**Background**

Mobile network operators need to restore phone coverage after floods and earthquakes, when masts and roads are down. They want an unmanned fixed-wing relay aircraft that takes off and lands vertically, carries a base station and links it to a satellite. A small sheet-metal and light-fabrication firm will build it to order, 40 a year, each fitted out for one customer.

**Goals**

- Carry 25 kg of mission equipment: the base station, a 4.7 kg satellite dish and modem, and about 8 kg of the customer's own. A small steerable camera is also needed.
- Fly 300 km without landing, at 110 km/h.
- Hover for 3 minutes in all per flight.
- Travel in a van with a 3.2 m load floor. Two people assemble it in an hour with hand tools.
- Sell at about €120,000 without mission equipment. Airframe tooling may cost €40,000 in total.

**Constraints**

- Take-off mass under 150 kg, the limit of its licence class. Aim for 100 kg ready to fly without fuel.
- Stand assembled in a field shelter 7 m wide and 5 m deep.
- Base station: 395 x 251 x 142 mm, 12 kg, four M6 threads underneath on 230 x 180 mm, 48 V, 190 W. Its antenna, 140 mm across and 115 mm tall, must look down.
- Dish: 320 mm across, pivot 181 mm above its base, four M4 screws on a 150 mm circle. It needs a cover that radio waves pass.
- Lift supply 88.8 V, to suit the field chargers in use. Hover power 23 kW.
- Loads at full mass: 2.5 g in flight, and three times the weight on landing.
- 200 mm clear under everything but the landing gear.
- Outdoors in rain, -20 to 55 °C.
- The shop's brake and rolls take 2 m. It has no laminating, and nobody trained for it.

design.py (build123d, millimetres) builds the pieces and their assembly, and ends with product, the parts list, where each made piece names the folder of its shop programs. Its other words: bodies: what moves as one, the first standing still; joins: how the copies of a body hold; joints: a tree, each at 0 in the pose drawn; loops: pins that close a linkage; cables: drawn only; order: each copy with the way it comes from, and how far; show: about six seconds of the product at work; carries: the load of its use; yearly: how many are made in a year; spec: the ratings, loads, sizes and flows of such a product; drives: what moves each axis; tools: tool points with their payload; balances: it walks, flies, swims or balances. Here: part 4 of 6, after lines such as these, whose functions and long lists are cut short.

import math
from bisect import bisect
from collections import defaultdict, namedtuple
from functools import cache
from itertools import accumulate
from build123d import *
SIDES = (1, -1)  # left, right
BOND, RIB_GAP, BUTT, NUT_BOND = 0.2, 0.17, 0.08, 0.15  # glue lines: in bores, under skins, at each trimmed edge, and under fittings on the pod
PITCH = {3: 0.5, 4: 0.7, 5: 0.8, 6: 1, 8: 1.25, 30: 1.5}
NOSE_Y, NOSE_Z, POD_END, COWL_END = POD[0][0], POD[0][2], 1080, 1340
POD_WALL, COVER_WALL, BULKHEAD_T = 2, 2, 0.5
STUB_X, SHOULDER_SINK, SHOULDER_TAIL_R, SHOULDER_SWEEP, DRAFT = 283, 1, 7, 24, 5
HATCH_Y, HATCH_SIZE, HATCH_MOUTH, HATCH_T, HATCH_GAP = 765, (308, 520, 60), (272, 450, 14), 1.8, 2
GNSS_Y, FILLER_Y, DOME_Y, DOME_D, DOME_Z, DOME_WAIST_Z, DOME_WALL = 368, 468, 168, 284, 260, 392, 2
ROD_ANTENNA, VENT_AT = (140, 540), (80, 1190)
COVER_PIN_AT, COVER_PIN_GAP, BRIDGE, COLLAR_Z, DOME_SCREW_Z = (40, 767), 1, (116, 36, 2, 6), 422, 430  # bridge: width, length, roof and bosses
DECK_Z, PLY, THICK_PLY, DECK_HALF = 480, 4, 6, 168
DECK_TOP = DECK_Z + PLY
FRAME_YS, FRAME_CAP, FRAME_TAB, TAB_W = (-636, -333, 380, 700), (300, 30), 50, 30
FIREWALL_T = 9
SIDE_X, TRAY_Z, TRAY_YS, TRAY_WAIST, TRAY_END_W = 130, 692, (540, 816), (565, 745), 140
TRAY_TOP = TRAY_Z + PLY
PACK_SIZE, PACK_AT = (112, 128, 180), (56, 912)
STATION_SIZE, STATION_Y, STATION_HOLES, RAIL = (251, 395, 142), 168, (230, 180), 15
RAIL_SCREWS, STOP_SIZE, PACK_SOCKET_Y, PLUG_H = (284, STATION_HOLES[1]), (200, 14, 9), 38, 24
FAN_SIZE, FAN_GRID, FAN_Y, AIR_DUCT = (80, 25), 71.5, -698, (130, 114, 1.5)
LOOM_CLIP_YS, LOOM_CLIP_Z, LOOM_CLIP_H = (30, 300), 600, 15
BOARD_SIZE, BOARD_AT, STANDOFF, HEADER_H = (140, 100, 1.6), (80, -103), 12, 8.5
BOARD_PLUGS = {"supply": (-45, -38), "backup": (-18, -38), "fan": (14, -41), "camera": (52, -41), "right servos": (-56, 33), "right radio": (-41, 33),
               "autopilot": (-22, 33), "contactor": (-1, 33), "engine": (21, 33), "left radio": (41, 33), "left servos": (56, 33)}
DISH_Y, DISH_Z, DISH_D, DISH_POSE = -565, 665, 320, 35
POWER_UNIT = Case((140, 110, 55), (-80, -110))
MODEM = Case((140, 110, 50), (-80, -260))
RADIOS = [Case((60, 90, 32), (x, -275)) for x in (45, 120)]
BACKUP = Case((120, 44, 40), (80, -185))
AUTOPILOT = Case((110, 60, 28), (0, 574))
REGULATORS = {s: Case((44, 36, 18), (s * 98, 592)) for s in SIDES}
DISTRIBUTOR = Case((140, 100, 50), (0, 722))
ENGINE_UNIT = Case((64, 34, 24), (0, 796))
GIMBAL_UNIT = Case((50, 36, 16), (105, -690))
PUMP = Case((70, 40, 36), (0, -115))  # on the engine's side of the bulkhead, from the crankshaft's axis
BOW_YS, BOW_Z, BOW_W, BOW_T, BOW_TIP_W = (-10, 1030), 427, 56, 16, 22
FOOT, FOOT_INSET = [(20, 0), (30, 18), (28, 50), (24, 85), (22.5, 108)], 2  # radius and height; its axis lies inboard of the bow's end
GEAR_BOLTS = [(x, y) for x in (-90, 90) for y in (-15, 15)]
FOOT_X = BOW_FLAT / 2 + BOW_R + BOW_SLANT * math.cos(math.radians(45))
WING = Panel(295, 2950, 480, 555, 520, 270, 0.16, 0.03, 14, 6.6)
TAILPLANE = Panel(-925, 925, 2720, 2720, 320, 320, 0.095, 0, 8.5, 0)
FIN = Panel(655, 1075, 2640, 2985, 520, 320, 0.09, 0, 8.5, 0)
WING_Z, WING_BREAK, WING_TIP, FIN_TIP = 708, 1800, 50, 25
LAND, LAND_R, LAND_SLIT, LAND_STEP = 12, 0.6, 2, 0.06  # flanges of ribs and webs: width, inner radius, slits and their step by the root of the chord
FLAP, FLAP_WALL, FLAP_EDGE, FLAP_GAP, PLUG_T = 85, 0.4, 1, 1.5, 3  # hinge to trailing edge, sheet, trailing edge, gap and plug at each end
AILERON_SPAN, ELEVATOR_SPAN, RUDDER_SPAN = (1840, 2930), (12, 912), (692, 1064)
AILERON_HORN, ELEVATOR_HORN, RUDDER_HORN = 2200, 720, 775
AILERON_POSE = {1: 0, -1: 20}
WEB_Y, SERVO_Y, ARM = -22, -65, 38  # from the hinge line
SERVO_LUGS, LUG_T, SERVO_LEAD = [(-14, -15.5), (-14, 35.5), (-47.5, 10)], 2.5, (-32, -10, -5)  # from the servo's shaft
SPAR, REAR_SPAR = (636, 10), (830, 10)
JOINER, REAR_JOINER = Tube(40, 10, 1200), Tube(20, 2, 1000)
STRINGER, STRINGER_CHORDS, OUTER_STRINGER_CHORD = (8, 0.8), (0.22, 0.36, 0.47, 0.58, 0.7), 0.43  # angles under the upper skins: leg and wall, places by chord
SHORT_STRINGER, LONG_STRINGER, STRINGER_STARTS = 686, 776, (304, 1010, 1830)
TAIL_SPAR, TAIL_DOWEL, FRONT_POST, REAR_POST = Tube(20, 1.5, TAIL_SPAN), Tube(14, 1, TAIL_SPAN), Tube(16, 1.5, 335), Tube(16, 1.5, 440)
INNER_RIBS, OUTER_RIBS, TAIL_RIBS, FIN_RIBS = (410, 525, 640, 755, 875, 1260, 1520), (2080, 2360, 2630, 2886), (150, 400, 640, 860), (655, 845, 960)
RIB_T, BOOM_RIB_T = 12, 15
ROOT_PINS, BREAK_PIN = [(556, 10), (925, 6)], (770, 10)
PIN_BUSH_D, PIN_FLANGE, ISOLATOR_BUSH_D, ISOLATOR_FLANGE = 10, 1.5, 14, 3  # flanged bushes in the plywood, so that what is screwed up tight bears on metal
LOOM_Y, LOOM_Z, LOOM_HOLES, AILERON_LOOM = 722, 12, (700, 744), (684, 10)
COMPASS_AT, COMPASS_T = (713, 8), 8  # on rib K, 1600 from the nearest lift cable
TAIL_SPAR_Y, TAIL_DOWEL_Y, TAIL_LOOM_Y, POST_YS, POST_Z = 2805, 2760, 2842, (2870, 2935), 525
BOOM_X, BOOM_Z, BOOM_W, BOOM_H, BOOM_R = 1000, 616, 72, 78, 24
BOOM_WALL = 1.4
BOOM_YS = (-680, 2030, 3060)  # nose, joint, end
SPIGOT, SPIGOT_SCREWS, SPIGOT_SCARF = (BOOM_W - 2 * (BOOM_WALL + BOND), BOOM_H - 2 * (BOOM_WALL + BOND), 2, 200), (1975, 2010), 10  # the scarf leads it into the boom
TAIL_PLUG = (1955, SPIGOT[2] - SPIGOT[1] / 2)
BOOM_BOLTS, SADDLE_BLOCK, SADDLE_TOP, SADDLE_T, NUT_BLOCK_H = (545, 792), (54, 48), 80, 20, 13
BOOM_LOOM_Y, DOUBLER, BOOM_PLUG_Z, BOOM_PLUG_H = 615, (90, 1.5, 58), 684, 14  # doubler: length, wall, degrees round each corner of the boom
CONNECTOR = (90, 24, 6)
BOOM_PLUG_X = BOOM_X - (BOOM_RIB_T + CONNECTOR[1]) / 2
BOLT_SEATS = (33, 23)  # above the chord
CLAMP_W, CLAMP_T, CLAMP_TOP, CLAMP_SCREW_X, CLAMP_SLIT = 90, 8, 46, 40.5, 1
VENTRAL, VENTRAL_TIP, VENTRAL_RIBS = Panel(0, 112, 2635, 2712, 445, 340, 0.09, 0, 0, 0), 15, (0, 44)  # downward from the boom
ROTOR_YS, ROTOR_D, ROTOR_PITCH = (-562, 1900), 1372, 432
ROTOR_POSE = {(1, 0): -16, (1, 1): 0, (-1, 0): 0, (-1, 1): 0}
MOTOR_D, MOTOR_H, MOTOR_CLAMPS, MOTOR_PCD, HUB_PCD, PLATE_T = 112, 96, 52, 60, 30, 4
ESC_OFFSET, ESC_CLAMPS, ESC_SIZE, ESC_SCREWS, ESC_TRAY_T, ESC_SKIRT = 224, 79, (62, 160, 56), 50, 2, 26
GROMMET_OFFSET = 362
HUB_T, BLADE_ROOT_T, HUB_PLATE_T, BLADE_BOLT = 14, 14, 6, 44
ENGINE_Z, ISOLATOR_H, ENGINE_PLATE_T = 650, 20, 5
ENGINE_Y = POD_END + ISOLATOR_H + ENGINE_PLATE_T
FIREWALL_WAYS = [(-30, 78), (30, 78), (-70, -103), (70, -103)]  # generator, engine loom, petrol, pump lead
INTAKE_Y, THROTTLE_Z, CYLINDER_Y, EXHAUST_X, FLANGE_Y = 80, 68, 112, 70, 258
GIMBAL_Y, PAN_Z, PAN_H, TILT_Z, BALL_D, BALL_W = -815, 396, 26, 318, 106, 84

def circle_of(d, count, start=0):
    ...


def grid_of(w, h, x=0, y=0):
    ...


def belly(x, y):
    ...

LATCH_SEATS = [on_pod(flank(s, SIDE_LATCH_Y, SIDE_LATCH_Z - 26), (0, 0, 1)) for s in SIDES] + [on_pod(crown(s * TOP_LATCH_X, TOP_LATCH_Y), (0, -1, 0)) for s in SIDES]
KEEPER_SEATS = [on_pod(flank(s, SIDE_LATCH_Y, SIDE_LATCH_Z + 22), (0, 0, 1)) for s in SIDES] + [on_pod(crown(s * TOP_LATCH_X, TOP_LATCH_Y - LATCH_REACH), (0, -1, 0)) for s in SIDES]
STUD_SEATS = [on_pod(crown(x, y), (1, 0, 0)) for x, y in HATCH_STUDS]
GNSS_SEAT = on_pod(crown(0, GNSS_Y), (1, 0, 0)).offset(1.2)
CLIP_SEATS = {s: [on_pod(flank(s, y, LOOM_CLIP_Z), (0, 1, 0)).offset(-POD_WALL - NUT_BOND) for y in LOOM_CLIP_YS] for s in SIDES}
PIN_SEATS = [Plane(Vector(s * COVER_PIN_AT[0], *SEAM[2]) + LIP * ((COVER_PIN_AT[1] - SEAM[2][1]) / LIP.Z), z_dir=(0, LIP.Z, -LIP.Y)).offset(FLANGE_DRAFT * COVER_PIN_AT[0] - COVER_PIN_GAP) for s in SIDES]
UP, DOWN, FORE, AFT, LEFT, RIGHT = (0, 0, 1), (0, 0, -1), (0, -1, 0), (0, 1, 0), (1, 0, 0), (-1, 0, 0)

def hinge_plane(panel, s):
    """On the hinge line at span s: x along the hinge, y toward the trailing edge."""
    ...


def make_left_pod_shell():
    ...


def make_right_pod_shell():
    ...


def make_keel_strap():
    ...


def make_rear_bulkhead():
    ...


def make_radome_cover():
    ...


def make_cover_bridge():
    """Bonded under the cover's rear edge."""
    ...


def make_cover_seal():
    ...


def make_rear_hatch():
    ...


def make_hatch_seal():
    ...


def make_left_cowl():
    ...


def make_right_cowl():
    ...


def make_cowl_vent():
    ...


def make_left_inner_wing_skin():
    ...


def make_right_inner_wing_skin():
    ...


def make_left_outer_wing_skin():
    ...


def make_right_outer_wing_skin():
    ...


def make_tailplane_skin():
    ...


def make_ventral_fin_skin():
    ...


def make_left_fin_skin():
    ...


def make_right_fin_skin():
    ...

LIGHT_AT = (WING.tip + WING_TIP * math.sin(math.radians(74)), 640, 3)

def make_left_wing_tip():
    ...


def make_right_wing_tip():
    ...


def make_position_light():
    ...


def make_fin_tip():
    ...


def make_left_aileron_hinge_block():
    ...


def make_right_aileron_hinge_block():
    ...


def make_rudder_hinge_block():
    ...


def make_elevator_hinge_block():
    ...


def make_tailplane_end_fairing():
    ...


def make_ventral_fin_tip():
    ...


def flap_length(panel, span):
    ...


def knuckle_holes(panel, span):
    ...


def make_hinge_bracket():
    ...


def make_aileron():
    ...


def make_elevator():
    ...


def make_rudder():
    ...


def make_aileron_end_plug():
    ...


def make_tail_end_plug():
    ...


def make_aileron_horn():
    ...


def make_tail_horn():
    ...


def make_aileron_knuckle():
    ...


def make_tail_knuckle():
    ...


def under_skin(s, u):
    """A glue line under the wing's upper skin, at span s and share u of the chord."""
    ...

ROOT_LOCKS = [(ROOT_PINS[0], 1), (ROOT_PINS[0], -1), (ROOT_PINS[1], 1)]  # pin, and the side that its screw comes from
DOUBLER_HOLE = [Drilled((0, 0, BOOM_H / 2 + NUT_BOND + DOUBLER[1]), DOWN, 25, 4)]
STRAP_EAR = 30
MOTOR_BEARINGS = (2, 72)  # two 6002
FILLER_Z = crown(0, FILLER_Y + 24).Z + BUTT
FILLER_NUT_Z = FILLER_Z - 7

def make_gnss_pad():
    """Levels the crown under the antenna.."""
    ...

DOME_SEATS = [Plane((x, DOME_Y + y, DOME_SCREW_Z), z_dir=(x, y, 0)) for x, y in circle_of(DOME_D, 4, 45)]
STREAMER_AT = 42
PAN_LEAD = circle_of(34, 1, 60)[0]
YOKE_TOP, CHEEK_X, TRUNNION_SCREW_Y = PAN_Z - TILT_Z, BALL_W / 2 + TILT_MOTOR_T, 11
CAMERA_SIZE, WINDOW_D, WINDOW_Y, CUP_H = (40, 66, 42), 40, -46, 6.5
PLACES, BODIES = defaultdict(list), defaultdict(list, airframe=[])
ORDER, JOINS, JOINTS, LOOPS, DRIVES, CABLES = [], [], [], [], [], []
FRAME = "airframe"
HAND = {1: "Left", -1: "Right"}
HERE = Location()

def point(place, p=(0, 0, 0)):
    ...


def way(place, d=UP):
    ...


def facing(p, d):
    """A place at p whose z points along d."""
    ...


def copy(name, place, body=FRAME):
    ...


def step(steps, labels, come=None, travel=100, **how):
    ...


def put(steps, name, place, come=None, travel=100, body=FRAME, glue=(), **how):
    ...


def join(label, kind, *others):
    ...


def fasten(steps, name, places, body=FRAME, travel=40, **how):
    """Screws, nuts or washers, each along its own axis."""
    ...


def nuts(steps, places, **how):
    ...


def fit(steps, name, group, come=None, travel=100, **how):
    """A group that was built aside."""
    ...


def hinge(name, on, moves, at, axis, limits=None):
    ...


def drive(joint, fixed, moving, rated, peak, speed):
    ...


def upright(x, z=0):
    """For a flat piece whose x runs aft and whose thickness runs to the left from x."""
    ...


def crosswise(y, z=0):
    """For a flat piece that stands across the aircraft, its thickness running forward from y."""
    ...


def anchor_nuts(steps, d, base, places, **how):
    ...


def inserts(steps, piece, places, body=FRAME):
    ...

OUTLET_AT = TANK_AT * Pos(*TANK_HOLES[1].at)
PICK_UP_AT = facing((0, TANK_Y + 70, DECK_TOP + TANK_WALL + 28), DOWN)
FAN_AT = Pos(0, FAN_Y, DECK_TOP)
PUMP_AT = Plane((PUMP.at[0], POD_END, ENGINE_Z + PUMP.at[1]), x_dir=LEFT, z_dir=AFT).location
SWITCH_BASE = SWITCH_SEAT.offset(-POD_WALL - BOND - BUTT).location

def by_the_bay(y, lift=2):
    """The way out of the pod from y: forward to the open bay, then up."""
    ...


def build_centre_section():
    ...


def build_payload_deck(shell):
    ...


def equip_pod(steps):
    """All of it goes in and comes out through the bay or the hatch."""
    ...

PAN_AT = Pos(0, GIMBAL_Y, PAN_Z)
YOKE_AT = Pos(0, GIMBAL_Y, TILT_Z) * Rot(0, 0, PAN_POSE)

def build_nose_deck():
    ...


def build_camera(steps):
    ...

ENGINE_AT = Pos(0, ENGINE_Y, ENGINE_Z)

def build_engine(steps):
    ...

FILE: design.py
def build_pod(steps):
    """The frames are bonded into the right half while it lies in its mould, and the left half closes over them; all with methacrylate adhesive."""
    shell, sideways = [f"{HAND[s]} pod shell-1" for s in SIDES], [[0, 0, 3], [500, 0, 0]]
    put(steps, "Right pod shell", HERE)
    put(steps, "Keel strap", HERE, glue=shell, path=sideways)
    frames = [put(steps, f"Pod frame {letter}", crosswise(y + THICK_PLY / 2, DECK_Z), glue=shell, path=sideways) for letter, y in zip("ABCD", FRAME_YS)]
    caps = [put(steps, "Frame cap", Pos(0, y, DECK_Z - PLY), glue=[frame], path=[[0, 0, 10], sideways[1]]) for frame, y in zip(frames[1:3], FRAME_YS[1:3])]
    hard = [put(steps, f"{end} hard point", HERE, glue=shell, path=sideways) for end in ("Front", "Rear")]
    group, deck, longerons, firewall = build_centre_section()
    fit(steps, "centre section", group, LEFT, 500)
    join(deck, "glue", caps[1], frames[3], hard[1])
    put(steps, "Left pod shell", HERE, LEFT, 300, glue=shell[1:])
    join(firewall, "glue", *shell)
    bulkhead = put(steps, "Rear bulkhead", crosswise(POD_END, ENGINE_Z), AFT, glue=[firewall])
    for s, half in zip(SIDES, shell):
        for seat in CLIP_SEATS[s]:
            put(steps, "Loom clip", seat.location, glue=[half], path=[[-s * 100, 0, 0], *by_the_bay(seat.origin.Y)[1:]])
    group, deck = build_payload_deck(shell)
    fit(steps, "payload deck", group, path=by_the_bay(20, 48))
    join(deck, "glue", *caps, hard[0])
    for end, y in zip(("Front", "Rear"), BOW_YS):
        put(steps, f"{end} bow pad", HERE, DOWN, glue=shell)
        bow = put(steps, "Landing bow", Pos(0, y, 0), DOWN)
        fasten(steps, "Bow bolt", [facing((x, y + v, BOW_Z - BOW_T / 2), DOWN) for x, v in GEAR_BOLTS], travel=90)
        for s in SIDES:
            put(steps, "Foot", Pos(s * (FOOT_X - FOOT_INSET), y, 0) * Rot(0, 0, 90 - 90 * s), DOWN, 120, glue=[bow])
    group, deck = build_nose_deck()
    fit(steps, "nose deck", group, UP, 500)
    join(deck, "glue", frames[0], caps[0])
    for x, z in FIREWALL_WAYS:
        put(steps, "Firewall grommet", facing((x, POD_END, ENGINE_Z + z), AFT), AFT, glue=[bulkhead])
    build_engine(steps)
    joiners = []
    for name, size, (y, z) in (("Main joiner", JOINER, SPAR), ("Rear joiner", REAR_JOINER, REAR_SPAR)):
        collars = [put(steps, f"{name} collar", facing((s * (SIDE_X + THICK_PLY), y, WING_Z + z), (s, 0, 0)), glue=[longeron], path=[[s * 2, 0, 0], [0, LOOM_Y - y, 0], [0, 0, 18], [-s * 80, 0, 0], [0, 0, 200]])
                   for s, longeron in zip(SIDES, longerons)]
        joiners.append(put(steps, name, facing((-size.length / 2, y, WING_Z + z), LEFT), LEFT, size.length, glue=collars))
    for s, half in zip(SIDES, shell):
        land = put(steps, "Fairing rib", upright(s * (STUB_X - FIREWALL_T / 2) - FIREWALL_T / 2, WING_Z), (s, 0, 0), 400, glue=[half, *joiners])
        rib_at = upright(s * (STUB_X + RIB_T / 2) - RIB_T / 2, WING_Z)
        rib = put(steps, "Stub rib", rib_at, (s, 0, 0), 400, glue=[land, *joiners])
        put(steps, "Root socket", rib_at * Pos(LOOM_Y, LOOM_Z), (s, 0, 0), glue=[rib])
    by_the_hatch = [[0, 0, -20], [0, 110, 0], [0, 0, 150]]
    pad = put(steps, "Filler pad", HERE, glue=shell, path=by_the_hatch)
    put(steps, "Filler nut", Pos(0, FILLER_Y, FILLER_NUT_Z), glue=[pad], path=by_the_hatch)
    step(steps, [copy("Filler neck", Pos(0, FILLER_Y, FILLER_Z)), copy("Filler cap", Pos(0, FILLER_Y, FILLER_Z))], UP, 150)
    put(steps, "GNSS antenna", GNSS_SEAT.location, GNSS_SEAT.z_dir, glue=[put(steps, "GNSS pad", HERE, UP, glue=shell)])  # all three antennas: sealant and a bulkhead nut
    put(steps, "Rod antenna", Pos(belly(*ROD_ANTENNA)), DOWN, glue=shell[:1])
    put(steps, "Relay antenna", Pos(belly(0, DOME_Y)) * Pos(0, 0, -BOND), DOWN, glue=shell)
    inserts(steps, put(steps, "Radome collar", HERE, DOWN, 200, glue=shell), [seat.offset(-2.3).location for seat in DOME_SEATS])
    put(steps, "Belly radome", HERE, DOWN, 200)
    fasten(steps, "Screw M3x8, thread lock", [seat.location for seat in DOME_SEATS])
    return shell


def close_pod(steps, shell):
    equip_pod(steps)
    build_camera(steps)
    nose = crosswise(NOSE_Y + 0.7, NOSE_Z)
    pitot = put(steps, "Pitot tube", nose, FORE, glue=shell)  # sealant and a bulkhead nut
    hung = nose * Pos(0, 0, STREAMER_AT)
    step(steps, [sock := copy("Pitot cover", nose), copy("Streamer ring", hung), copy("Streamer", hung)], FORE, 150)
    join(sock, "press", pitot)  # pushed on by hand, and pulled off before flight
    packs = [put(steps, "Lift battery", Pos(s * PACK_AT[0], PACK_AT[1], DECK_TOP), UP, 350) for s in SIDES]
    join(put(steps, "Pack strap", Pos(0, PACK_AT[1], DECK_TOP), in_place="wound"), "tie", *packs, "Tank deck-1")  # threaded through the deck before this is bonded in, and only shut here
    fasten(steps, "Battery plug", [Pos(x, y, DECK_TOP + PACK_SIZE[2]) for x, y in grid_of(2 * PACK_AT[0], 2 * PACK_SOCKET_Y, 0, PACK_AT[1])], travel=200)
    put(steps, "Arming plug", Pos(0, DISTRIBUTOR.at[1] - 25, TRAY_TOP + DISTRIBUTOR.size[2]), UP)
    for seat in STUD_SEATS:
        way_out = [[0, 0, -12], [0, math.copysign(60, HATCH_Y - seat.origin.Y), 0], [0, 0, 150]]
        put(steps, "Hatch receptacle", seat.offset(-POD_WALL - NUT_BOND).location, glue=[shell[seat.origin.X < 0]], path=way_out)
    put(steps, "Hatch seal", HERE, UP, glue=shell)
    put(steps, "Rear hatch", HERE, UP)
    for seat in STUD_SEATS:
        put(steps, "Hatch fastener", seat.offset(HATCH_T + HATCH_GAP).location, seat.z_dir)  # then a quarter turn in its receptacle
    for seat, bond in zip(LATCH_SEATS, (RIB_GAP, RIB_GAP, BUTT, BUTT)):
        clear = seat.offset(-60).origin
        put(steps, "Anchor nut M3", facing(seat.offset(-POD_WALL - bond).origin, -seat.z_dir), glue=[shell[seat.origin.X < 0]], path=[list(seat.z_dir * -60), [0, min(150 - clear.Y, -5), 0], [0, 0, 400]])
    put(steps, "Cover seal", HERE, UP, 400, glue=shell)
    cover, bridge = [], []
    put(bridge, "Cover bridge", HERE, glue=[put(cover, "Radome cover", HERE)])
    fasten(bridge, "Root pin", [seat.location for seat in PIN_SEATS])
    nuts(bridge, [facing(seat.offset(-BRIDGE[3]).origin, -seat.z_dir) for seat in PIN_SEATS])
    fit(cover, "cover bridge", bridge, DOWN, 300)
    for seat in KEEPER_SEATS:
        put(cover, "Latch keeper", seat.location, seat.z_dir)
        fasten(cover, "Latch screw, nylon patch", [seat.offset(1.5).location])
        clear = seat.offset(-25).origin
        fasten(cover, "Keeper nut", [facing(seat.offset(-COVER_WALL - BUTT).origin, -seat.z_dir)], path=[list(seat.z_dir * -25), [-clear.X, DISH_Y - clear.Y, 0], [0, 0, -300]])
    fit(steps, "cover", cover, path=[list(PIN_SEATS[0].z_dir * -22), [0, 0, 400]])
    for seat in LATCH_SEATS:
        put(steps, "Cover latch", seat.location, seat.z_dir, glue=[shell[seat.origin.X < 0]])
        fasten(steps, "Latch screw, nylon patch", [seat.offset(1.5).location])

def build_flap(name, kind, panel, span, at, spar, pose=0):
    """A control surface with its end plugs, pivot pins and inner hinges."""
    steps, size = [], "Aileron" if panel is WING else "Tail"
    start = at * Rot(pose, 0, 0) * Pos(FLAP_GAP + PLUG_T, 0, 0)
    surface = put(steps, kind, start, body=name)
    for end in (start, start * Pos(flap_length(panel, span), 0, 0) * Rot(0, 180, 0)):
        label = put(steps, f"{size} end plug", end, way(end, RIGHT), body=name, glue=[surface])
        put(steps, "Hinge pin", end * facing((9, 0, 0), RIGHT), way(end, RIGHT), body=name, glue=[label])
    for k, hole in enumerate(knuckle_holes(panel, span), 1):
        group, centre = [], start * Pos(hole.at[0], 0, 0)
        label = put(group, f"{size} knuckle", centre, body=name, glue=[surface])
        put(group, "Hinge bracket", centre * Rot(-pose, 0, 0), way(at, FORE), glue=[spar])
        put(group, "Knuckle pin", centre * facing((-6, 0, 0), LEFT), way(at, LEFT), body=name, glue=[label])
        fit(steps, f"{name} inner hinge {k}", group, way(start, FORE))
    return steps, surface


def build_servo_mount(steps, name, at, hand, spar):
    """at lies on the hinge line, in the plane of the servo's arm; hand -1 is the mirror image."""
    group = []
    mount = put(group, f"{name.capitalize()} servo mount", at, glue=[spar])
    inserts(group, mount, [at * facing((hand * x, SERVO_Y + y, LUG_T / 2), DOWN) for x, y in SERVO_LUGS])
    fit(steps, f"{name} servo mount", group, way(at, DOWN))
    return mount


def build_linkage(steps, name, at, hand, surface, horn_name, throw, pose=0):
    """The servo goes in through the skin. Its arm, the pushrod and the horn make a parallelogram."""
    shaft, flip = at * Pos(0, SERVO_Y, 0), 90 - 90 * hand
    horn_at, arm_at, axis, under = at * Rot(pose, 0, 0), shaft * Rot(pose, 0, 0), way(at, LEFT), way(at, DOWN)
    unit = [copy("Servo", shaft * Rot(0, flip, 0)), copy("Servo arm", arm_at * Rot(0, 0, flip), f"{name} arm")]
    step(steps, unit, under)
    put(steps, f"{name.capitalize()} servo cover", at, under)
    fasten(steps, "Screw M3x8, thread lock", [shaft * facing((hand * x, y, -LUG_T / 2 - 1.5), DOWN) for x, y in SERVO_LUGS])
    stud_at = facing((2 * hand, 0, -ARM), (hand, 0, 0))
    lever = put(steps, horn_name, horn_at * Pos(-1.5 * hand, 0, 0), way(horn_at, DOWN), body=name, glue=[surface])
    inserts(steps, lever, [horn_at * stud_at], name)
    put(steps, "Pushrod", arm_at * Pos(0, 0, -ARM) * Rot(-pose, 0, 0) * Rot(0, flip, 0), under, body=f"{name} rod")
    for place, body in ((arm_at, f"{name} arm"), (horn_at, name)):
        fasten(steps, "Link stud", [place * stud_at], body, 20)
    hinge(name, FRAME, f"{name} arm", point(arm_at, (-8 * hand, 0, 0)), axis, (-throw - pose, throw - pose))
    hinge(f"{name} hinge", FRAME, name, point(at), axis)  # this and the next go only as far as the arm takes them
    hinge(f"{name} link", f"{name} arm", f"{name} rod", point(arm_at, (6 * hand, 0, -ARM)), axis)
    LOOPS.append({"between": [f"{name} rod", name], "at": point(horn_at, (6 * hand, 0, -ARM)), "axis": axis})
    drive(name, *unit, 2.4, 6, 300)


def wing_hinge(side, s):
    """The aileron's hinge line at span s of either wing; x points to the left on both."""
    h = hinge_plane(WING, s)
    return Pos(0, 0, WING_Z) * Plane((side * h.origin.X, h.origin.Y, h.origin.Z), x_dir=(h.x_dir.X, side * h.x_dir.Y, 0), z_dir=(side * h.z_dir.X, h.z_dir.Y, h.z_dir.Z)).location


WEB_AT = Plane((0, WEB_Y, 0), x_dir=LEFT, z_dir=AFT).location


def boom_plug_at(side):
    """The face on which the boom's plug meets its socket in the wing."""
    return Pos(side * BOOM_PLUG_X, LOOM_Y, BOOM_PLUG_Z) * Rot(0, 0, 90)


def compass_at(side):
    """On the plain face of rib K."""
    return upright(side * (OUTER_RIBS[2] + LAND / 2) - LAND / 2 - COMPASS_T, WING_Z) * Pos(*COMPASS_AT)


def rib_grommet(steps, rib, at, spot):
    """The tail booms' bush serves in the ribs too."""
    put(steps, "Tail grommet", at * facing((*spot, 0), DOWN), way(at, DOWN), 10, glue=[rib])


def build_wing(steps, side):
    hand, out, inward = HAND[side], (side, 0, 0), (-side, 0, 0)

    def rib_at(s, t):
        return upright(side * (s + t / 2) - t / 2, WING_Z)

    def along(s, spot, d=out):
        return facing((side * s, spot[0], WING_Z + spot[1]), d)

    def pins(group, s, spots, rib):
        for spot in spots:
            put(group, "Root pin bush", along(s + THICK_PLY + PIN_FLANGE, spot, inward), out, 20, glue=[rib])
        fasten(group, "Root pin", [along(s, spot, inward) for spot in spots])
        fasten(group, "Lock nut", [along(s + THICK_PLY + PIN_FLANGE, spot) for spot in spots], travel=20)

    def skin_on(group, which, stringers, come, glue):
        """The stringers lie in the ribs' notches; the skin comes on from the narrow end, and is bonded in a cradle with toughened epoxy."""
        for name, length, s, u in stringers:
            start, end, behind = (Vector(side * p.X, p.Y, WING_Z + p.Z) for p in (under_skin(s, u), under_skin(s + length, u), under_skin(s, u + 0.001)))
            seat = Plane(start, x_dir=(end - start).cross(behind - start).cross(end - start) * -side, z_dir=end - start).location
            glue = [*glue, put(group, name, seat * Pos(-STRINGER[0] / 2, 0, 0), UP)]
        return put(group, f"{hand} {which} wing skin", Pos(0, 0, WING_Z), come, 1600, glue=glue)

    inner = []
    spar = put(inner, "Main spar", along(WING.root, SPAR))
    ribs = [put(inner, "Root rib", rib_at(WING.root, THICK_PLY), inward, glue=[spar])]
    pins(inner, WING.root, ROOT_PINS, ribs[0])
    put(inner, "Root plug", rib_at(WING.root, 20) * Pos(LOOM_Y, LOOM_Z), inward, glue=ribs)
    rows = sorted([*((s, f"Wing rib {letter}", LAND) for letter, s in zip("ABCDEFG", INNER_RIBS)), (BOOM_X - BOOM_RIB_T / 2, "Boom rib", BOOM_RIB_T), (WING_BREAK - RIB_T, "Break rib", RIB_T)])
    ribs += [put(inner, name, rib_at(s, t), out, WING_BREAK - s + 20, glue=[spar]) for s, name, t in rows]
    for (s, _, t), rib in zip(rows, ribs[1:]):
        if s in INNER_RIBS and s < BOOM_X:
            put(inner, "Rib edging", rib_at(s, t) * Pos(LOOM_Y, LOOM_Z), RIGHT, 10, glue=[rib])
        elif s in INNER_RIBS:
            rib_grommet(inner, rib, rib_at(s, t), AILERON_LOOM)
    put(inner, "Rear spar", along(WING.root, REAR_SPAR), inward, 800, glue=ribs[:7])
    for s in (WING_BREAK - 290, WING_BREAK - 30):
        put(inner, "Spar bush", along(s, SPAR), out, 320, glue=[spar])
    put(inner, "Aileron connector", along(WING_BREAK - 24, AILERON_LOOM), out, glue=ribs[-1:])
    bays = (("Short stringer", SHORT_STRINGER, STRINGER_STARTS[0]), ("Long stringer", LONG_STRINGER, STRINGER_STARTS[1]))
    skin_on(inner, "inner", [(*bay, u) for bay in bays for u in STRINGER_CHORDS], out, ribs)
    put(inner, "Boom socket", boom_plug_at(side), DOWN, glue=[ribs[6]])
    fit(steps, f"{hand} inner wing", inner, out, 400)
    for (y, z), up in ROOT_LOCKS:
        name, length = ("Long", 35) if (y, z) == ROOT_PINS[0] else ("Short", 20)
        fasten(steps, f"{name} lock screw, locking patch", [facing((side * (WING.root - RIB_T / 2), y, WING_Z + z + up * (3.5 + length)), (0, 0, up))])

    outer, name, pose = [], f"{hand.lower()} aileron", AILERON_POSE[side]
    start, horn_at = wing_hinge(side, AILERON_SPAN[side < 0]), wing_hinge(side, AILERON_HORN)
    outboard = way(start, out)
    spar = put(outer, "Outer spar", along(WING_BREAK - 300, SPAR))
    ribs = [put(outer, "Outer root rib", rib_at(WING_BREAK, THICK_PLY), inward, 350, glue=[spar])]
    pins(outer, WING_BREAK, [BREAK_PIN], ribs[0])
    ribs += [put(outer, f"Wing rib {letter}", rib_at(s, LAND), out, WING.tip - s, glue=[spar]) for letter, s in zip("HJKL", OUTER_RIBS)]
    for s, rib in zip(OUTER_RIBS, ribs[1:]):
        rib_grommet(outer, rib, rib_at(s, LAND), AILERON_LOOM)
    put(outer, "Compass", compass_at(side), RIGHT, 30, glue=[ribs[3]])
    root = put(outer, f"{hand} aileron hinge block", Pos(0, 0, WING_Z), AFT)
    rear = put(outer, f"{hand} aileron web", wing_hinge(side, AILERON_SPAN[0]) * WEB_AT, way(start))
    ribs.append(build_servo_mount(outer, name, horn_at, side, rear))
    group, surface = build_flap(name, "Aileron", WING, AILERON_SPAN, start, rear, pose)
    fit(outer, name, group, outboard, 40)
    skin = skin_on(outer, "outer", [("Long stringer", LONG_STRINGER, STRINGER_STARTS[2], OUTER_STRINGER_CHORD)], outboard, [*ribs, root, rear])
    tip = put(outer, f"{hand} wing tip", Pos(0, 0, WING_Z), outboard, glue=[skin])
    put(outer, "Position light", along(LIGHT_AT[0], LIGHT_AT[1:]), out, glue=[tip])
    build_linkage(outer, name, horn_at, side, surface, "Aileron horn", 20, pose)
    fit(steps, f"{hand} outer wing", outer, out, 400)
    fasten(steps, "Wing set screw, locking patch", [facing((side * (WING_BREAK - RIB_T / 2), BREAK_PIN[0], WING_Z + BREAK_PIN[1] - 3.5 - 16), DOWN)])


def clamp_on(steps, at, boom):
    for name, turn, come in (("Clamp seat", 0, UP), ("Clamp strap", 180, DOWN)):
        join(put(steps, name, at * Rot(0, turn, 0) * crosswise(CLAMP_T / 2), come), "clamp", boom)
    fasten(steps, "Clamp screw, thread lock", [at * facing((s * CLAMP_SCREW_X, 0, -STRAP_EAR), DOWN) for s in SIDES], travel=60)


def lift_unit_at(side, end):
    """On the boom's axis under a motor; y points toward the wing."""
    return Pos(side * BOOM_X, ROTOR_YS[end], BOOM_Z) * Rot(0, 0, 180 * end)


def rotor_name(side, end):
    return f"{('front', 'rear')[end]} {HAND[side].lower()} rotor"


def rotor_hand(side, end):
    """1: anticlockwise from above. Diagonal rotors turn alike."""
    return side if end else -side


def build_lift_unit(steps, side, end, boom):
    at, name = lift_unit_at(side, end), rotor_name(side, end)
    for y in (-MOTOR_CLAMPS, MOTOR_CLAMPS, ESC_OFFSET - ESC_CLAMPS, ESC_OFFSET + ESC_CLAMPS):
        clamp_on(steps, at * Pos(0, y, 0), boom)
    group, seat = [], at * Pos(0, 0, CLAMP_TOP)
    base = seat * Pos(0, 0, PLATE_T)
    spun = base * Rot(0, 0, ROTOR_POSE[side, end])
    put(group, "Motor plate", seat)
    motor = [copy("Lift motor stator", base), copy("Lift motor bell", spun, name)]
    rings = [copy(f"Lift bearing {which} ring", base * Pos(0, 0, z), body) for z in MOTOR_BEARINGS for which, body in (("outer", FRAME), ("inner", name))]
    step(group, motor + rings, UP)
    fasten(group, "Screw M5x12, thread lock", [seat * facing((x, y, 0), DOWN) for x, y in circle_of(MOTOR_PCD, 4, 45)])
    fit(steps, f"{name} motor", group, UP)
    fasten(steps, "Seat screw, thread lock", [base * Pos(x, y) for x, y in grid_of(2 * CLAMP_SCREW_X, 2 * MOTOR_CLAMPS)], travel=160)
    group, seat = [], seat * Pos(0, ESC_OFFSET, 0)
    put(group, "Controller tray", seat)
    put(group, "Speed controller", seat * Pos(0, 0, ESC_TRAY_T), UP)
    fasten(group, "Screw M4x8, thread lock", [seat * facing((0, s * ESC_SCREWS, 0), DOWN) for s in SIDES])
    fit(steps, f"{name} controller", group, UP)
    fasten(steps, "Seat screw, thread lock", [seat * Pos(x, y, ESC_TRAY_T) for x, y in grid_of(2 * CLAMP_SCREW_X, 2 * ESC_CLAMPS)], travel=160)
    put(steps, "Boom grommet", at * Pos(0, GROMMET_OFFSET, BOOM_H / 2), UP, glue=[boom])
    hinge(name, FRAME, name, point(base, (0, 0, MOTOR_H / 2)), UP)
    drive(name, *motor, 28, 37, 17000)


def build_rotor(steps, side, end):
    name = rotor_name(side, end)
    hub = lift_unit_at(side, end) * Pos(0, 0, CLAMP_TOP + PLATE_T + MOTOR_H) * Rot(0, 0, ROTOR_POSE[side, end])
    top = hub * Pos(0, 0, HUB_T + BLADE_ROOT_T + HUB_PLATE_T)
    put(steps, "Rotor hub", hub, UP, body=name)
    put(steps, "Hub block", hub * Pos(0, 0, HUB_T), UP, body=name)
    blade = "Anticlockwise rotor blade" if rotor_hand(side, end) > 0 else "Clockwise rotor blade"
    fasten(steps, blade, [hub * Pos(0, 0, HUB_T + BLADE_ROOT_T / 2) * Rot(0, 0, turn) for turn in (0, 180)], name)
    put(steps, "Hub clamp plate", top * Pos(0, 0, -HUB_PLATE_T), UP, body=name)
    fasten(steps, "Hub screw, thread lock", [top * Pos(x, y) for x, y in circle_of(HUB_PCD, 4, 45)], name, 60)
    fasten(steps, "Blade bolt, thread lock", [top * Pos(0, s * BLADE_BOLT) for s in SIDES], name)


def build_boom(steps, side):
    group, at = [], Pos(side * BOOM_X, 0, BOOM_Z)
    boom = put(group, "Boom", at)
    for y in BOOM_BOLTS:
        put(group, "Boom nut block", at * crosswise(y + SADDLE_T / 2), glue=[boom], path=[[0, 0, -3], [0, BOOM_YS[1] + 30 - y, 0]])  # on a rod; a bolt draws it up while the epoxy cures
        put(group, "Boom saddle", at * crosswise(y + SADDLE_T / 2), UP, glue=[boom])
    doubler = put(group, "Boom doubler", at * Pos(0, BOOM_LOOM_Y, 0), UP, glue=[boom])
    put(group, "Boom grommet", at * Pos(0, BOOM_LOOM_Y, DOUBLER_HOLE[0].at[2]), UP, glue=[doubler])
    put(group, "Pylon", at, UP, glue=[boom])
    put(group, "Boom nose cap", at * Pos(0, BOOM_YS[0], 0), FORE, glue=[boom])
    for end in (0, 1):
        build_lift_unit(group, side, end, boom)
    put(steps, "Boom plug", boom_plug_at(side) * Rot(180, 0, 0), DOWN, 30)  # on the loom's slack, while the boom lies a hand's width under the wing
    fit(steps, f"{HAND[side]} boom", group, DOWN, 200)
    for name, y, z in zip(("Front boom bolt, locking patch", "Rear boom bolt, locking patch"), BOOM_BOLTS, BOLT_SEATS):
        fasten(steps, name, [Pos(side * BOOM_X, y, WING_Z + z)], travel=120)


TAIL_AT = Pos(0, 0, BOOM_Z)


def elevator_horn_at(side):
    return TAIL_AT * hinge_plane(TAILPLANE, side * ELEVATOR_HORN).location


def build_tailplane():
    steps = []
    spar = put(steps, "Tailplane spar", TAIL_AT * facing((-TAIL_SPAR.length / 2, TAIL_SPAR_Y, 0), LEFT))
    ribs = {s: [put(steps, "Tailplane rib", upright(s * x - LAND / 2, BOOM_Z), (s, 0, 0), 1100 - x, glue=[spar]) for x in TAIL_RIBS] for s in SIDES}
    frame = ribs[1] + ribs[-1]
    for s in SIDES:
        rib_grommet(steps, ribs[s][-1], upright(s * TAIL_RIBS[-1] - LAND / 2, BOOM_Z), (TAIL_LOOM_Y, 0))
    front = put(steps, "Tailplane front spar", TAIL_AT * facing((-TAIL_DOWEL.length / 2, TAIL_DOWEL_Y, 0), LEFT), LEFT, 2100, glue=ribs[1][:2] + ribs[-1][:2])  # it only bears in the outer ribs
    centre = put(steps, "Elevator hinge block", TAIL_AT, AFT)
    links = []
    for s in SIDES:
        name = f"{HAND[s].lower()} elevator"
        start = TAIL_AT * hinge_plane(TAILPLANE, s * ELEVATOR_SPAN[s < 0]).location
        rear = put(steps, "Elevator web", start * WEB_AT, UP)
        frame.append(build_servo_mount(steps, name, elevator_horn_at(s), s, rear))
        group, surface = build_flap(name, "Elevator", TAILPLANE, ELEVATOR_SPAN, start, rear)
        fit(steps, name, group, (s, 0, 0), 40)
        frame.append(rear)
        put(steps, "Spar insert", TAIL_AT * facing((s * TAIL_SPAR.length / 2, TAIL_SPAR_Y, 0), (-s, 0, 0)), (s, 0, 0), glue=[spar])
        put(steps, "Front spar insert", TAIL_AT * facing((s * TAIL_DOWEL.length / 2, TAIL_DOWEL_Y, 0), (-s, 0, 0)), (s, 0, 0), glue=[front])
        links.append((name, elevator_horn_at(s), s, surface))
    skin = put(steps, "Tailplane skin", TAIL_AT, LEFT, 2100, glue=[centre, *frame])
    for s in SIDES:
        put(steps, "Tailplane end fairing", TAIL_AT * Rot(0, 90 - 90 * s, 0), (s, 0, 0), 160, glue=[skin, spar])
    for link in links:
        build_linkage(steps, *link, "Tail horn", 25)
    return steps


def fin_at(side):
    return Plane((side * BOOM_X, 0, 0), x_dir=UP, z_dir=RIGHT).location


def rudder_horn_at(side):
    return fin_at(side) * hinge_plane(FIN, RUDDER_HORN).location * Rot(0, 90 + 90 * side, 0)


def build_fin(side):
    steps, hand, at, boom_at = [], HAND[side], fin_at(side), Pos(side * BOOM_X, 0, BOOM_Z)
    name, start = f"{hand.lower()} rudder", at * hinge_plane(FIN, RUDDER_SPAN[0]).location
    boom = put(steps, f"{hand} tail boom", boom_at)
    spigot = put(steps, "Boom spigot", boom_at * Pos(0, BOOM_YS[1], 0), FORE, 150, glue=[boom])
    for s in SIDES:
        places = [boom_at * facing((s * (SPIGOT[0] / 2 - SPIGOT[2]), y, 0), (-s, 0, 0)) for y in SPIGOT_SCREWS]
        anchor_nuts(steps, 5, spigot, places, path=[[-s * 12, 0, 0], [0, -120, 0]])
    put(steps, "Tail connector", boom_at * Pos(0, *TAIL_PLUG), FORE, glue=[spigot])
    put(steps, "Tailplane seat", boom_at * upright(-side * (BOOM_W / 2 - BOOM_WALL - PLATE_T / 2) - PLATE_T / 2), glue=[boom], path=[[side * 10, 0, 0], [0, 350, 0]])
    for x, z in ((-side, 0), (0, 1)):
        put(steps, "Tail grommet", boom_at * facing((x * BOOM_W / 2, TAIL_LOOM_Y, z * BOOM_H / 2), (x, 0, z)), (x, 0, z), glue=[boom])
    put(steps, "Tail cone", boom_at * Pos(0, BOOM_YS[2], 0), AFT, glue=[boom])
    posts = [put(steps, post, Pos(side * BOOM_X, y, POST_Z), UP, 200, glue=[boom]) for post, y in zip(("Fin front post", "Fin rear post"), POST_YS)]
    keel = Plane((side * BOOM_X, 0, BOOM_Z - BOOM_H / 2), x_dir=DOWN, z_dir=LEFT).location
    ribs = [put(steps, f"Ventral rib {letter}", keel * upright(s), DOWN, glue=posts) for letter, s in zip("AB", VENTRAL_RIBS)]
    below = way(keel * hinge_plane(VENTRAL, 0).location, LEFT)
    put(steps, "Ventral fin tip", keel, below, glue=[put(steps, "Ventral fin skin", keel, below, 130, glue=ribs)])
    frame = [put(steps, f"Fin rib {letter}", at * upright(s), UP, 400, glue=posts[s > POST_Z + FRONT_POST.length:]) for letter, s in zip("ABC", FIN_RIBS)]
    root = put(steps, "Rudder hinge block", at, AFT)
    rear = put(steps, "Rudder web", start * WEB_AT, way(start))
    frame.append(build_servo_mount(steps, name, rudder_horn_at(side), -side, rear))
    group, surface = build_flap(name, "Rudder", FIN, RUDDER_SPAN, start, rear)
    fit(steps, name, group, way(start, LEFT), 40)
    skin = put(steps, f"{hand} fin skin", at, way(start, LEFT), 480, glue=[*frame, root, rear])
    put(steps, "Fin tip", at, way(start, LEFT), glue=[skin])
    build_linkage(steps, name, rudder_horn_at(side), -side, surface, "Tail horn", 25)
    return steps


def build_tail(steps):
    tail = build_tailplane()
    for s in SIDES:
        fit(tail, f"{HAND[s]} fin", build_fin(s), (s, 0, 0), 150)
        fasten(tail, "Screw M6x12, thread lock", [facing((s * (BOOM_X + BOOM_W / 2), y, BOOM_Z), (s, 0, 0)) for y in (TAIL_DOWEL_Y, TAIL_SPAR_Y)])
    fit(steps, "tail", tail, AFT, 200)
    fasten(steps, "Screw M5x12, thread lock", [facing((s * BOOM_X + k * BOOM_W / 2, y, BOOM_Z), (k, 0, 0)) for s in SIDES for k in SIDES for y in SPIGOT_SCREWS])


def build_aircraft():
    shell = build_pod(ORDER)
    for side in SIDES:
        build_wing(ORDER, side)
        build_boom(ORDER, side)
    build_tail(ORDER)
    for side in SIDES:
        for end in (0, 1):
            build_rotor(ORDER, side, end)
    close_pod(ORDER, shell)


build_aircraft()


# ---------------------------------------------------------------- cables and hoses
RED, DARK, GREY, COAX, HOSE = "red rubber", "black rubber", "grey rubber", "#8a5a30 plastic", "yellow plastic"


def cable(d, finish, *corners, bodies=(FRAME, FRAME)):
    """Straight runs between the corners, bent on 3.5 diameters."""
    corners = [Vector(*p) for p in corners]
    runs = [b - a for a, b in zip(corners, corners[1:])]
    room = [run.length * (0.9 if k in (0, len(runs) - 1) else 0.48) for k, run in enumerate(runs)]
    marks = [(corners[0], runs[0])]
    for k, (a, b) in enumerate(zip(runs, runs[1:])):
        lead = min(max(3.5 * d * math.tan(math.radians(a.get_angle(b)) / 2), 1.5 * d), room[k], room[k + 1])
        marks += [(corners[k + 1] - a.normalized() * lead, a), (corners[k + 1] + b.normalized() * lead, b)]
    marks.append((corners[-1], runs[-1]))
    CABLES.append({"d": d, "finish": finish, "through": [[bodies[k == len(marks) - 1], [round(v, 2) for v in p], [round(v, 4) for v in run.normalized()]] for k, (p, run) in enumerate(marks)]})


def top_of(case, z, dx=0, dy=0):
    return case.at[0] + dx, case.at[1] + dy, z + case.size[2]


def plug(name):
    x, y = BOARD_PLUGS[name]
    return BOARD_AT[0] + x, BOARD_AT[1] + y, DECK_TOP + STANDOFF + BOARD_SIZE[2] + HEADER_H


def pack_plug(side, end):
    return side * PACK_AT[0], PACK_AT[1] + end * PACK_SOCKET_Y, DECK_TOP + PACK_SIZE[2] + PLUG_H


def clipped(side, lane):
    """One of six lanes through the clips on the pod's wall, from front to rear."""
    front, rear = (seat.offset(-LOOM_CLIP_H).origin for seat in CLIP_SEATS[side])
    x, z = [*circle_of(10.4, 5, 90), (0, 0)][lane]
    return [tuple(front + (rear - front) * k + Vector(side * x, 0, z)) for k in (-0.16, 1.14)]


def past_the_tank(side, lane):
    return *clipped(side, lane), (side * 150, 392, 690 + 7 * lane)


def arch(d, finish, a, b, z, *between):
    """Up from one terminal, across at height z, and down onto the other."""
    cable(d, finish, a, (*a[:2], z), *between, (*b[:2], between[-1][2] if between else z), b)


def wire_side(s):
    z, root, x, boom_top = WING_Z + LOOM_Z, s * (WING.root + 20), s * BOOM_X, BOOM_Z + BOOM_H / 2

    def to_the_boom(d, finish, y, pin, spot, *onward):
        """From the wing's root to its socket, and from the plug down into the boom."""
        cable(d, finish, (root, y, z), (s * BOOM_PLUG_X, y, z), (s * BOOM_PLUG_X, y, BOOM_PLUG_Z + BOOM_PLUG_H))
        u, v, w = s * (BOOM_PLUG_X + pin[0]), LOOM_Y - CONNECTOR[0] / 2, BOOM_PLUG_Z - pin[1]
        hole = x + s * spot[0], BOOM_LOOM_Y + spot[1]
        cable(d, finish, (u, v, w), (u, v - 14, w), (*hole, w), (*hole, BOOM_Z - 25), *onward)

    cable(4, GREY, top_of(AUTOPILOT, TRAY_TOP, s * 42, 15), (s * 42, AUTOPILOT.at[1] + 15, 750), (s * 110, 684, 750), (s * 190, 687, z), (s * STUB_X, 687, z))
    outlet = top_of(REGULATORS[s], TRAY_TOP, s * 8, 11)
    cable(5, RED, outlet, (*outlet[:2], 758), (s * 118, LOOM_HOLES[0], 758), (s * 180, LOOM_HOLES[0], z + 8), (s * STUB_X, LOOM_HOLES[0], z + 8))
    for end, hole in enumerate(LOOM_HOLES):
        at, aft = lift_unit_at(s, end), 2 * end - 1
        for d, finish, lane, pin, spot in ((6, RED, -7, -7, (-3.3, 4)), (6, DARK, 7, -0.5, (3.3, 4)), (3, GREY, 0, 4.5, (8.3, 2))):
            y = hole + lane
            if lane:
                cable(d, finish, (s * DISTRIBUTOR.size[0] / 2, y + 3, z), (s * STUB_X, y + 3, z))
            slack = [(x + s * lane, BOOM_LOOM_Y + aft * 75 * k, BOOM_Z + 25 * (-1) ** k) for k in range(1, 9)]  # 90 of it can be drawn out to mate the plug
            rise = [point(at, (-aft * s * lane, v, h)) for v, h in ((GROMMET_OFFSET, 0), (GROMMET_OFFSET, 78), (ESC_OFFSET + ESC_SIZE[1] / 2, 78))]
            to_the_boom(d, finish, y, (pin, 3.5 + 7 * end), (spot[0], aft * spot[1]), *slack, *rise)
        for lane in (-8, 0, 8):
            cable(5, DARK, point(at, (lane, ESC_OFFSET - ESC_SIZE[1] / 2, CLAMP_TOP + 11)), point(at, (lane, math.sqrt(MOTOR_D ** 2 / 4 - lane ** 2), CLAMP_TOP + 11)))

    def servo_lead(at, hand, ahead=0, off=0):
        u, v, w = SERVO_LEAD
        return point(at, (hand * u, SERVO_Y + v - ahead, w + off))

    y, low = TAIL_PLUG[0], BOOM_Z + TAIL_PLUG[1] + 7
    fold = [(x, y - v, BOOM_Z + w) for v, w in ((330, 32), (70, 32), (70, 2), (170, 2))]  # the plug comes 200 out of the boom
    to_the_boom(4, GREY, LOOM_HOLES[1] + 13, (8, 7), (0, 0), (x + s * 20, BOOM_LOOM_Y + 40, low + 8), (x + s * 20, y - 400, low + 8), *fold, (x, y - 170, low), (x, y - 20, low))
    lead = servo_lead(elevator_horn_at(s), s)
    cable(4, GREY, (x - s * 4, y + 20, low), (x - s * 4, y + 250, low), (x - s * 4, 2650, BOOM_Z - 20), (x - s * 4, TAIL_LOOM_Y, BOOM_Z - 20), (x - s * 25, TAIL_LOOM_Y, BOOM_Z), (lead[0], TAIL_LOOM_Y, BOOM_Z), lead)
    cable(4, GREY, (x + s * 4, y + 20, low), (x + s * 4, y + 250, low), (x + s * 4, 2650, BOOM_Z + 20), (x, TAIL_LOOM_Y, BOOM_Z + 20), (x, TAIL_LOOM_Y, boom_top + 35),
          (x - s * 13, 2852, 740), servo_lead(rudder_horn_at(s), -s, 45, -5.5), servo_lead(rudder_horn_at(s), -s))
    y, h = AILERON_LOOM[0], WING_Z + AILERON_LOOM[1]
    lead = servo_lead(wing_hinge(s, AILERON_HORN), s)
    cable(4, GREY, (root, y, h), (s * (WING_BREAK - 24), y, h))
    cable(4, GREY, (s * (WING_BREAK + 6), y + 2, h), (lead[0], y + 2, h), lead)
    cable(2, DARK, (s * (WING_BREAK + 6), y - 3, h), (s * 2915, y - 3, h), (s * 2950, LIGHT_AT[1], WING_Z + LIGHT_AT[2]), (s * (LIGHT_AT[0] - 12), LIGHT_AT[1], WING_Z + LIGHT_AT[2]))
    compass = point(compass_at(s), (0, 0, COMPASS_T * (s < 0)))
    cable(2.5, GREY, (s * (WING_BREAK + 6), y - 1, h + 4), (compass[0] - s * 120, y - 1, h + 4), (compass[0] - s * 30, *compass[1:]), compass)
    pole, lug = pack_plug(s, -1), top_of(DISTRIBUTOR, TRAY_TOP - 10, s * PACK_AT[0], DISTRIBUTOR.size[1] / 2)
    cable(11, RED if s > 0 else DARK, pole, (*pole[:2], lug[2]), lug)
    cable(5, DARK, *(point(ENGINE_AT, (s * u, v, w)) for u, v, w in ((59, 52, 50), (162, 52, 50), (166, 70, 0), (166, CYLINDER_Y - 9, 0))))


def wire_pod():
    station_front = STATION_Y - STATION_SIZE[1] / 2
    (gen_x, way_z), (loom_x, _), (fuel_x, low_z), (pump_x, _) = ((x, ENGINE_Z + z) for x, z in FIREWALL_WAYS)
    arch(11, RED, pack_plug(-1, 1), pack_plug(1, 1), pack_plug(1, 1)[2] + 44)
    cable(5, DARK, point(ENGINE_AT, (gen_x, 52, 59)), (gen_x, ENGINE_Y + 52, way_z), (gen_x, 1030, way_z), (-90, 995, 610), (-160, 995, 600), (-195, 700, 600), *clipped(-1, 3)[::-1],
          (-144, -70, 590), top_of(POWER_UNIT, DECK_TOP, -64, 40))
    arch(6, RED, top_of(POWER_UNIT, DECK_TOP, 10, 51), top_of(DISTRIBUTOR, TRAY_TOP, -48, -14), 602, *past_the_tank(-1, 4), (-70, 480, 745), (-70, 560, 770))
    arch(4, RED, plug("right servos"), top_of(REGULATORS[-1], TRAY_TOP, -8, -11), 612, (-150, -66, 612), *past_the_tank(-1, 0), (-106, 490, 745))
    arch(4, RED, plug("left servos"), top_of(REGULATORS[1], TRAY_TOP, 8, -11), 598, *past_the_tank(1, 1), (106, 490, 738))
    arch(5, RED, top_of(POWER_UNIT, DECK_TOP, 65, -21), plug("supply"), 565)
    arch(3, RED, top_of(POWER_UNIT, DECK_TOP, 65, -45), top_of(BACKUP, DECK_TOP, -40, 12), 570)
    for d, lane, out, y, end in ((5, 0, 48, -192, top_of(BACKUP, DECK_TOP, -12, -7)), (5, -8, 54, -182, plug("backup")), (3, 8, 60, -150, top_of(POWER_UNIT, DECK_TOP, -64, -40))):
        x, _, z = turn = point(SWITCH_BASE, (lane, 0, -out))
        cable(d, RED, point(SWITCH_BASE, (lane, 0, -28)), turn, (x - 8, y, z), (*end[:2], z), end)
    arch(5, RED, top_of(POWER_UNIT, DECK_TOP, 0, -51), top_of(MODEM, DECK_TOP, 0, 51), 562)
    cable(6, RED, top_of(POWER_UNIT, DECK_TOP, -25, 51), (-105, -59, 575), (-105, station_front, 575))
    cable(5, GREY, top_of(MODEM, DECK_TOP, 65, 30), (-15, -230, 585), (-15, station_front, 585))
    arch(4, RED, plug("right radio"), top_of(RADIOS[0], DECK_TOP, 15, 41), 560)
    arch(4, RED, plug("left radio"), top_of(RADIOS[1], DECK_TOP, -15, 41), 566)
    arch(4, RED, plug("autopilot"), top_of(AUTOPILOT, TRAY_TOP, 28, -20), 606, *past_the_tank(1, 0), (30, 490, 745))
    arch(4, GREY, top_of(RADIOS[0], DECK_TOP, -20, 41), top_of(AUTOPILOT, TRAY_TOP, 48, -20), 580, (170, -200, 580), *past_the_tank(1, 2), (50, 490, 745))
    arch(4, DARK, plug("contactor"), top_of(DISTRIBUTOR, TRAY_TOP, 48, -14), 590, *past_the_tank(1, 3), (72, 480, 745), (72, 560, 766))
    arch(4, DARK, plug("engine"), top_of(ENGINE_UNIT, TRAY_TOP, 27, -11), 582, *past_the_tank(1, 4), (84, 480, 745), (84, 560, 760), (84, 785, 760))
    arch(3, GREY, top_of(AUTOPILOT, TRAY_TOP, -28, 20), top_of(ENGINE_UNIT, TRAY_TOP, -27, -11), 755)
    cable(3, DARK, plug("fan"), (*plug("fan")[:2], 542), (180, -200, 542), (183, -340, 505), *(point(FAN_AT, (x, 30, 21)) for x in (183, FAN_SIZE[0] / 2)))
    cable(5, GREY, top_of(ENGINE_UNIT, TRAY_TOP, 20, 13), (20, 809, 745), (loom_x, 980, 745), (loom_x, 1035, way_z), (loom_x, POD_END + 40, way_z), point(ENGINE_AT, (loom_x, INTAKE_Y - 20, THROTTLE_Z + 4)))
    pump_y, pump_side = POD_END + 24, PUMP.size[0] / 2
    cable(3, DARK, top_of(ENGINE_UNIT, TRAY_TOP, 8, 13), (8, 809, 745), (8, 1000, 745), (pump_x, 1030, low_z), (pump_x, pump_y, low_z), (pump_side, pump_y, low_z))
    cable(6, HOSE, point(PICK_UP_AT), point(PICK_UP_AT, (0, 0, -30)), point(OUTLET_AT, (0, 0, -40)), point(OUTLET_AT, (0, 0, -18)))
    cable(6, HOSE, *(point(OUTLET_AT, (x, 0, z)) for x, z in ((0, 22), (0, 52), (-67, 52), (-67, -30))), (-152, 1000, 560), (fuel_x, 1000, low_z), (fuel_x, pump_y, low_z), (-pump_side, pump_y, low_z))
    cable(6, HOSE, point(PUMP_AT, (0, -PUMP.size[1] / 2, 9)), (0, POD_END + 9, way_z), (0, ENGINE_Y + INTAKE_Y - 20, way_z))
    cable(6, COAX, (-80, MODEM.at[1] - MODEM.size[1] / 2, DECK_TOP + 11), (-80, -350, DECK_TOP + 11), (0, -415, DECK_TOP + 11), (0, DISH_Y + 112, DECK_TOP + 11))
    cable(6, COAX, belly(0, DOME_Y) + Vector(0, 0, 14), (0, DOME_Y, 488), (70, DOME_Y + 45, 490), (150, DOME_Y, 492), (192, DOME_Y, 520), (192, DOME_Y, 570), (STATION_SIZE[0] / 2, DOME_Y, 570))
    cable(3, COAX, top_of(RADIOS[1], DECK_TOP, 26, 30), (146, -245, 545), (160, 0, 545), (160, 420, 520), (156, 480, 476), (140, 525, 473), belly(*ROD_ANTENNA) + Vector(0, 0, 9))
    cable(3, COAX, (RADIOS[0].at[0] + 30, -290, DECK_TOP + 16), (RADIOS[1].at[0] - 30, -290, DECK_TOP + 16))
    cable(3, COAX, GNSS_SEAT.offset(-12).origin, (0, GNSS_Y, 740), (-27, 440, 712), (-27, AUTOPILOT.at[1] - 30, 712))
    for lane, z in ((1, 2.2), (2, -2.2)):  # static and total pressure
        cable(4, "clear", *((x, y, NOSE_Z + z) for x, y in ((0, NOSE_Y + 15), (0, -925), (-85, -870), (-190, -690), (-190, -300))), *past_the_tank(-1, lane), (-48, 500, 710 + z), (-48, AUTOPILOT.at[1] - 30, 710 + z))

    def gimbal_port(out, dy, dz):
        x, y, z = top_of(GIMBAL_UNIT, DECK_TOP - dz, GIMBAL_UNIT.size[0] / 2, dy)
        return (x, y, z), (x + out, y, z)

    cable(4, RED, *gimbal_port(60, 10, 8), (190, -340, 505), (190, -190, 533), (*plug("camera")[:2], 533), plug("camera"))
    cable(4, GREY, *gimbal_port(67, -10, 11), (197, -295, 500), (RADIOS[1].at[0] + 30, -295, 500))
    port = top_of(AUTOPILOT, TRAY_TOP, 38, -20)
    cable(3, GREY, *gimbal_port(74, -10, 5), (204, -300, 520), *past_the_tank(1, 5), (40, 490, 752), (*port[:2], 752), port)
    arch(4, GREY, top_of(GIMBAL_UNIT, DECK_TOP, -2, -11), (0, GIMBAL_Y, PAN_Z + PAN_H + 6.5), 524)
    arch(3, DARK, top_of(GIMBAL_UNIT, DECK_TOP, -12, -11), point(PAN_AT, (*PAN_LEAD, PAN_H)), 516)
    for y, finish in ((1.2, RED), (-1.2, DARK)):
        cable(2, finish, *(point(YOKE_AT, (x, y, z)) for x, z in ((0, YOKE_TOP + 12), (0, 61), (18, 61), (57, 21))), bodies=("camera yoke", "camera yoke"))
        cable(2, finish, point(YOKE_AT, (CHEEK_X - 1, y, 0)), point(YOKE_AT, (CAMERA_SIZE[0] / 2, y, 0)), bodies=("camera yoke", "camera"))


wire_pod()
for wing_side in SIDES:
    wire_side(wing_side)


def tapped(holes):
    return [{"male": False, "d": h.d, "pitch": PITCH[h.d], "from": list(h.at), "to": list(Vector(h.at) + Vector(h.along) * h.depth)} for h in holes if h.tap]


def stud(d, z0, z1):
    return {"male": True, "d": d, "pitch": PITCH[d], "from": [0, 0, z0], "to": [0, 0, z1]}


PAINT, ANODISED, BLACK = "#b7c9c8 paint", "anodised aluminium", "#1b1c1e anodised"
SERVO = "brushless wing servo 40 x 20 with three flat lugs and a socket, 8.4 V, 6 N m, steel gears 300:1, magnetic encoder"
LIFT_MOTOR = "brushless outrunner motor 112 x 96, stator 101 x 64, 35 rpm/V, 110 V 12 kW, Hall encoder"
ENGINE = "183 cc two-stroke flat twin engine 11 kW with starter-generator, crank encoder and throttle servo"
DISH = "Ku-band satellite dish 320 mm, 28 V 80 W, two servo motors with 5:1 belts, encoders, slip ring and rotary joint"
PAN_MOTOR = "hollow-shaft gimbal motor 66 x 26, 12 V, with thin ball bearings and magnetic encoder"
TILT_MOTOR = "hollow-shaft gimbal motor 42 x 18, 12 V, with thin ball bearings and magnetic encoder"
DISTRIBUTOR_UNIT = "power distributor 120 V 600 A with sealed contactor, fuses, current sensor and anti-spark arming plug"
LIFT_BATTERY = "lithium polymer battery 12S 44.4 V 22 Ah 25C with protection, thermistor and two locking plugs"
HATCH_FASTENER = "quarter-turn wing fastener 8 mm with sprung receptacle"
BOOM_CONNECTOR = "latching connector pair, 4 x 150 A and 12 signal contacts, keyed and sealed"
FILLER_UNIT = "fuel filler 30 mm with vented bayonet cap"
LATCH = "toggle latch with keeper, 90 mm"
PITOT_COVER = "pitot cover with ring and streamer"


def rotors(turns):
    return {rotor_name(side, end): 360 * turns * rotor_hand(side, end) for side in SIDES for end in (0, 1)}


def controls(roll, pitch, yaw):
    return {"left aileron": roll, "right aileron": -roll - AILERON_POSE[-1], "left elevator": pitch, "right elevator": pitch, "left rudder": -yaw, "right rudder": yaw}


if __name__ == "__main__":
    assembly = Compound(children=[
        *[place * make_left_pod_shell() for place in PLACES["Left pod shell"]],  # Left pod shell
        *[place * make_right_pod_shell() for place in PLACES["Right pod shell"]],  # Right pod shell
        *[place * make_keel_strap() for place in PLACES["Keel strap"]],  # Keel strap

        *[place * make_gnss_pad() for place in PLACES["GNSS pad"]],  # GNSS pad
        *[place * make_rear_bulkhead() for place in PLACES["Rear bulkhead"]],  # Rear bulkhead
        *[place * make_radome_cover() for place in PLACES["Radome cover"]],  # Radome cover
        *[place * make_cover_bridge() for place in PLACES["Cover bridge"]],  # Cover bridge
        *[place * make_cover_seal() for place in PLACES["Cover seal"]],  # Cover seal
        *[place * make_rear_hatch() for place in PLACES["Rear hatch"]],  # Rear hatch
        *[place * make_hatch_seal() for place in PLACES["Hatch seal"]],  # Hatch seal
        *[place * make_left_cowl() for place in PLACES["Left cowl"]],  # Left cowl
        *[place * make_right_cowl() for place in PLACES["Right cowl"]],  # Right cowl
        *[place * make_cowl_vent() for place in PLACES["Cowl vent"]],  # Cowl vent
        *[place * make_left_inner_wing_skin() for place in PLACES["Left inner wing skin"]],  # Left inner wing skin
        *[place * make_right_inner_wing_skin() for place in PLACES["Right inner wing skin"]],  # Right inner wing skin
        *[place * make_left_outer_wing_skin() for place in PLACES["Left outer wing skin"]],  # Left outer wing skin
        *[place * make_right_outer_wing_skin() for place in PLACES["Right outer wing skin"]],  # Right outer wing skin
        *[place * make_tailplane_skin() for place in PLACES["Tailplane skin"]],  # Tailplane skin
        *[place * make_ventral_fin_skin() for place in PLACES["Ventral fin skin"]],  # Ventral fin skin
        *[place * make_left_fin_skin() for place in PLACES["Left fin skin"]],  # Left fin skin
        *[place * make_right_fin_skin() for place in PLACES["Right fin skin"]],  # Right fin skin
        *[place * make_left_wing_tip() for place in PLACES["Left wing tip"]],  # Left wing tip
        *[place * make_right_wing_tip() for place in PLACES["Right wing tip"]],  # Right wing tip
        *[place * make_position_light() for place in PLACES["Position light"]],  # Position light
        *[place * make_fin_tip() for place in PLACES["Fin tip"]],  # Fin tip
        *[place * make_left_aileron_hinge_block() for place in PLACES["Left aileron hinge block"]],  # Left aileron hinge block
        *[place * make_right_aileron_hinge_block() for place in PLACES["Right aileron hinge block"]],  # Right aileron hinge block
        *[place * make_rudder_hinge_block() for place in PLACES["Rudder hinge block"]],  # Rudder hinge block
        *[place * make_elevator_hinge_block() for place in PLACES["Elevator hinge block"]],  # Elevator hinge block
        *[place * make_tailplane_end_fairing() for place in PLACES["Tailplane end fairing"]],  # Tailplane end fairing
        *[place * make_ventral_fin_tip() for place in PLACES["Ventral fin tip"]],  # Ventral fin tip
        *[place * make_hinge_bracket() for place in PLACES["Hinge bracket"]],  # Hinge bracket
        *[place * make_aileron() for place in PLACES["Aileron"]],  # Aileron
        *[place * make_elevator() for place in PLACES["Elevator"]],  # Elevator
        *[place * make_rudder() for place in PLACES["Rudder"]],  # Rudder
        *[place * make_aileron_end_plug() for place in PLACES["Aileron end plug"]],  # Aileron end plug
        *[place * make_tail_end_plug() for place in PLACES["Tail end plug"]],  # Tail end plug
        *[place * make_aileron_horn() for place in PLACES["Aileron horn"]],  # Aileron horn
        *[place * make_tail_horn() for place in PLACES["Tail horn"]],  # Tail horn
        *[place * make_aileron_knuckle() for place in PLACES["Aileron knuckle"]],  # Aileron knuckle
        *[place * make_tail_knuckle() for place in PLACES["Tail knuckle"]],  # Tail knuckle
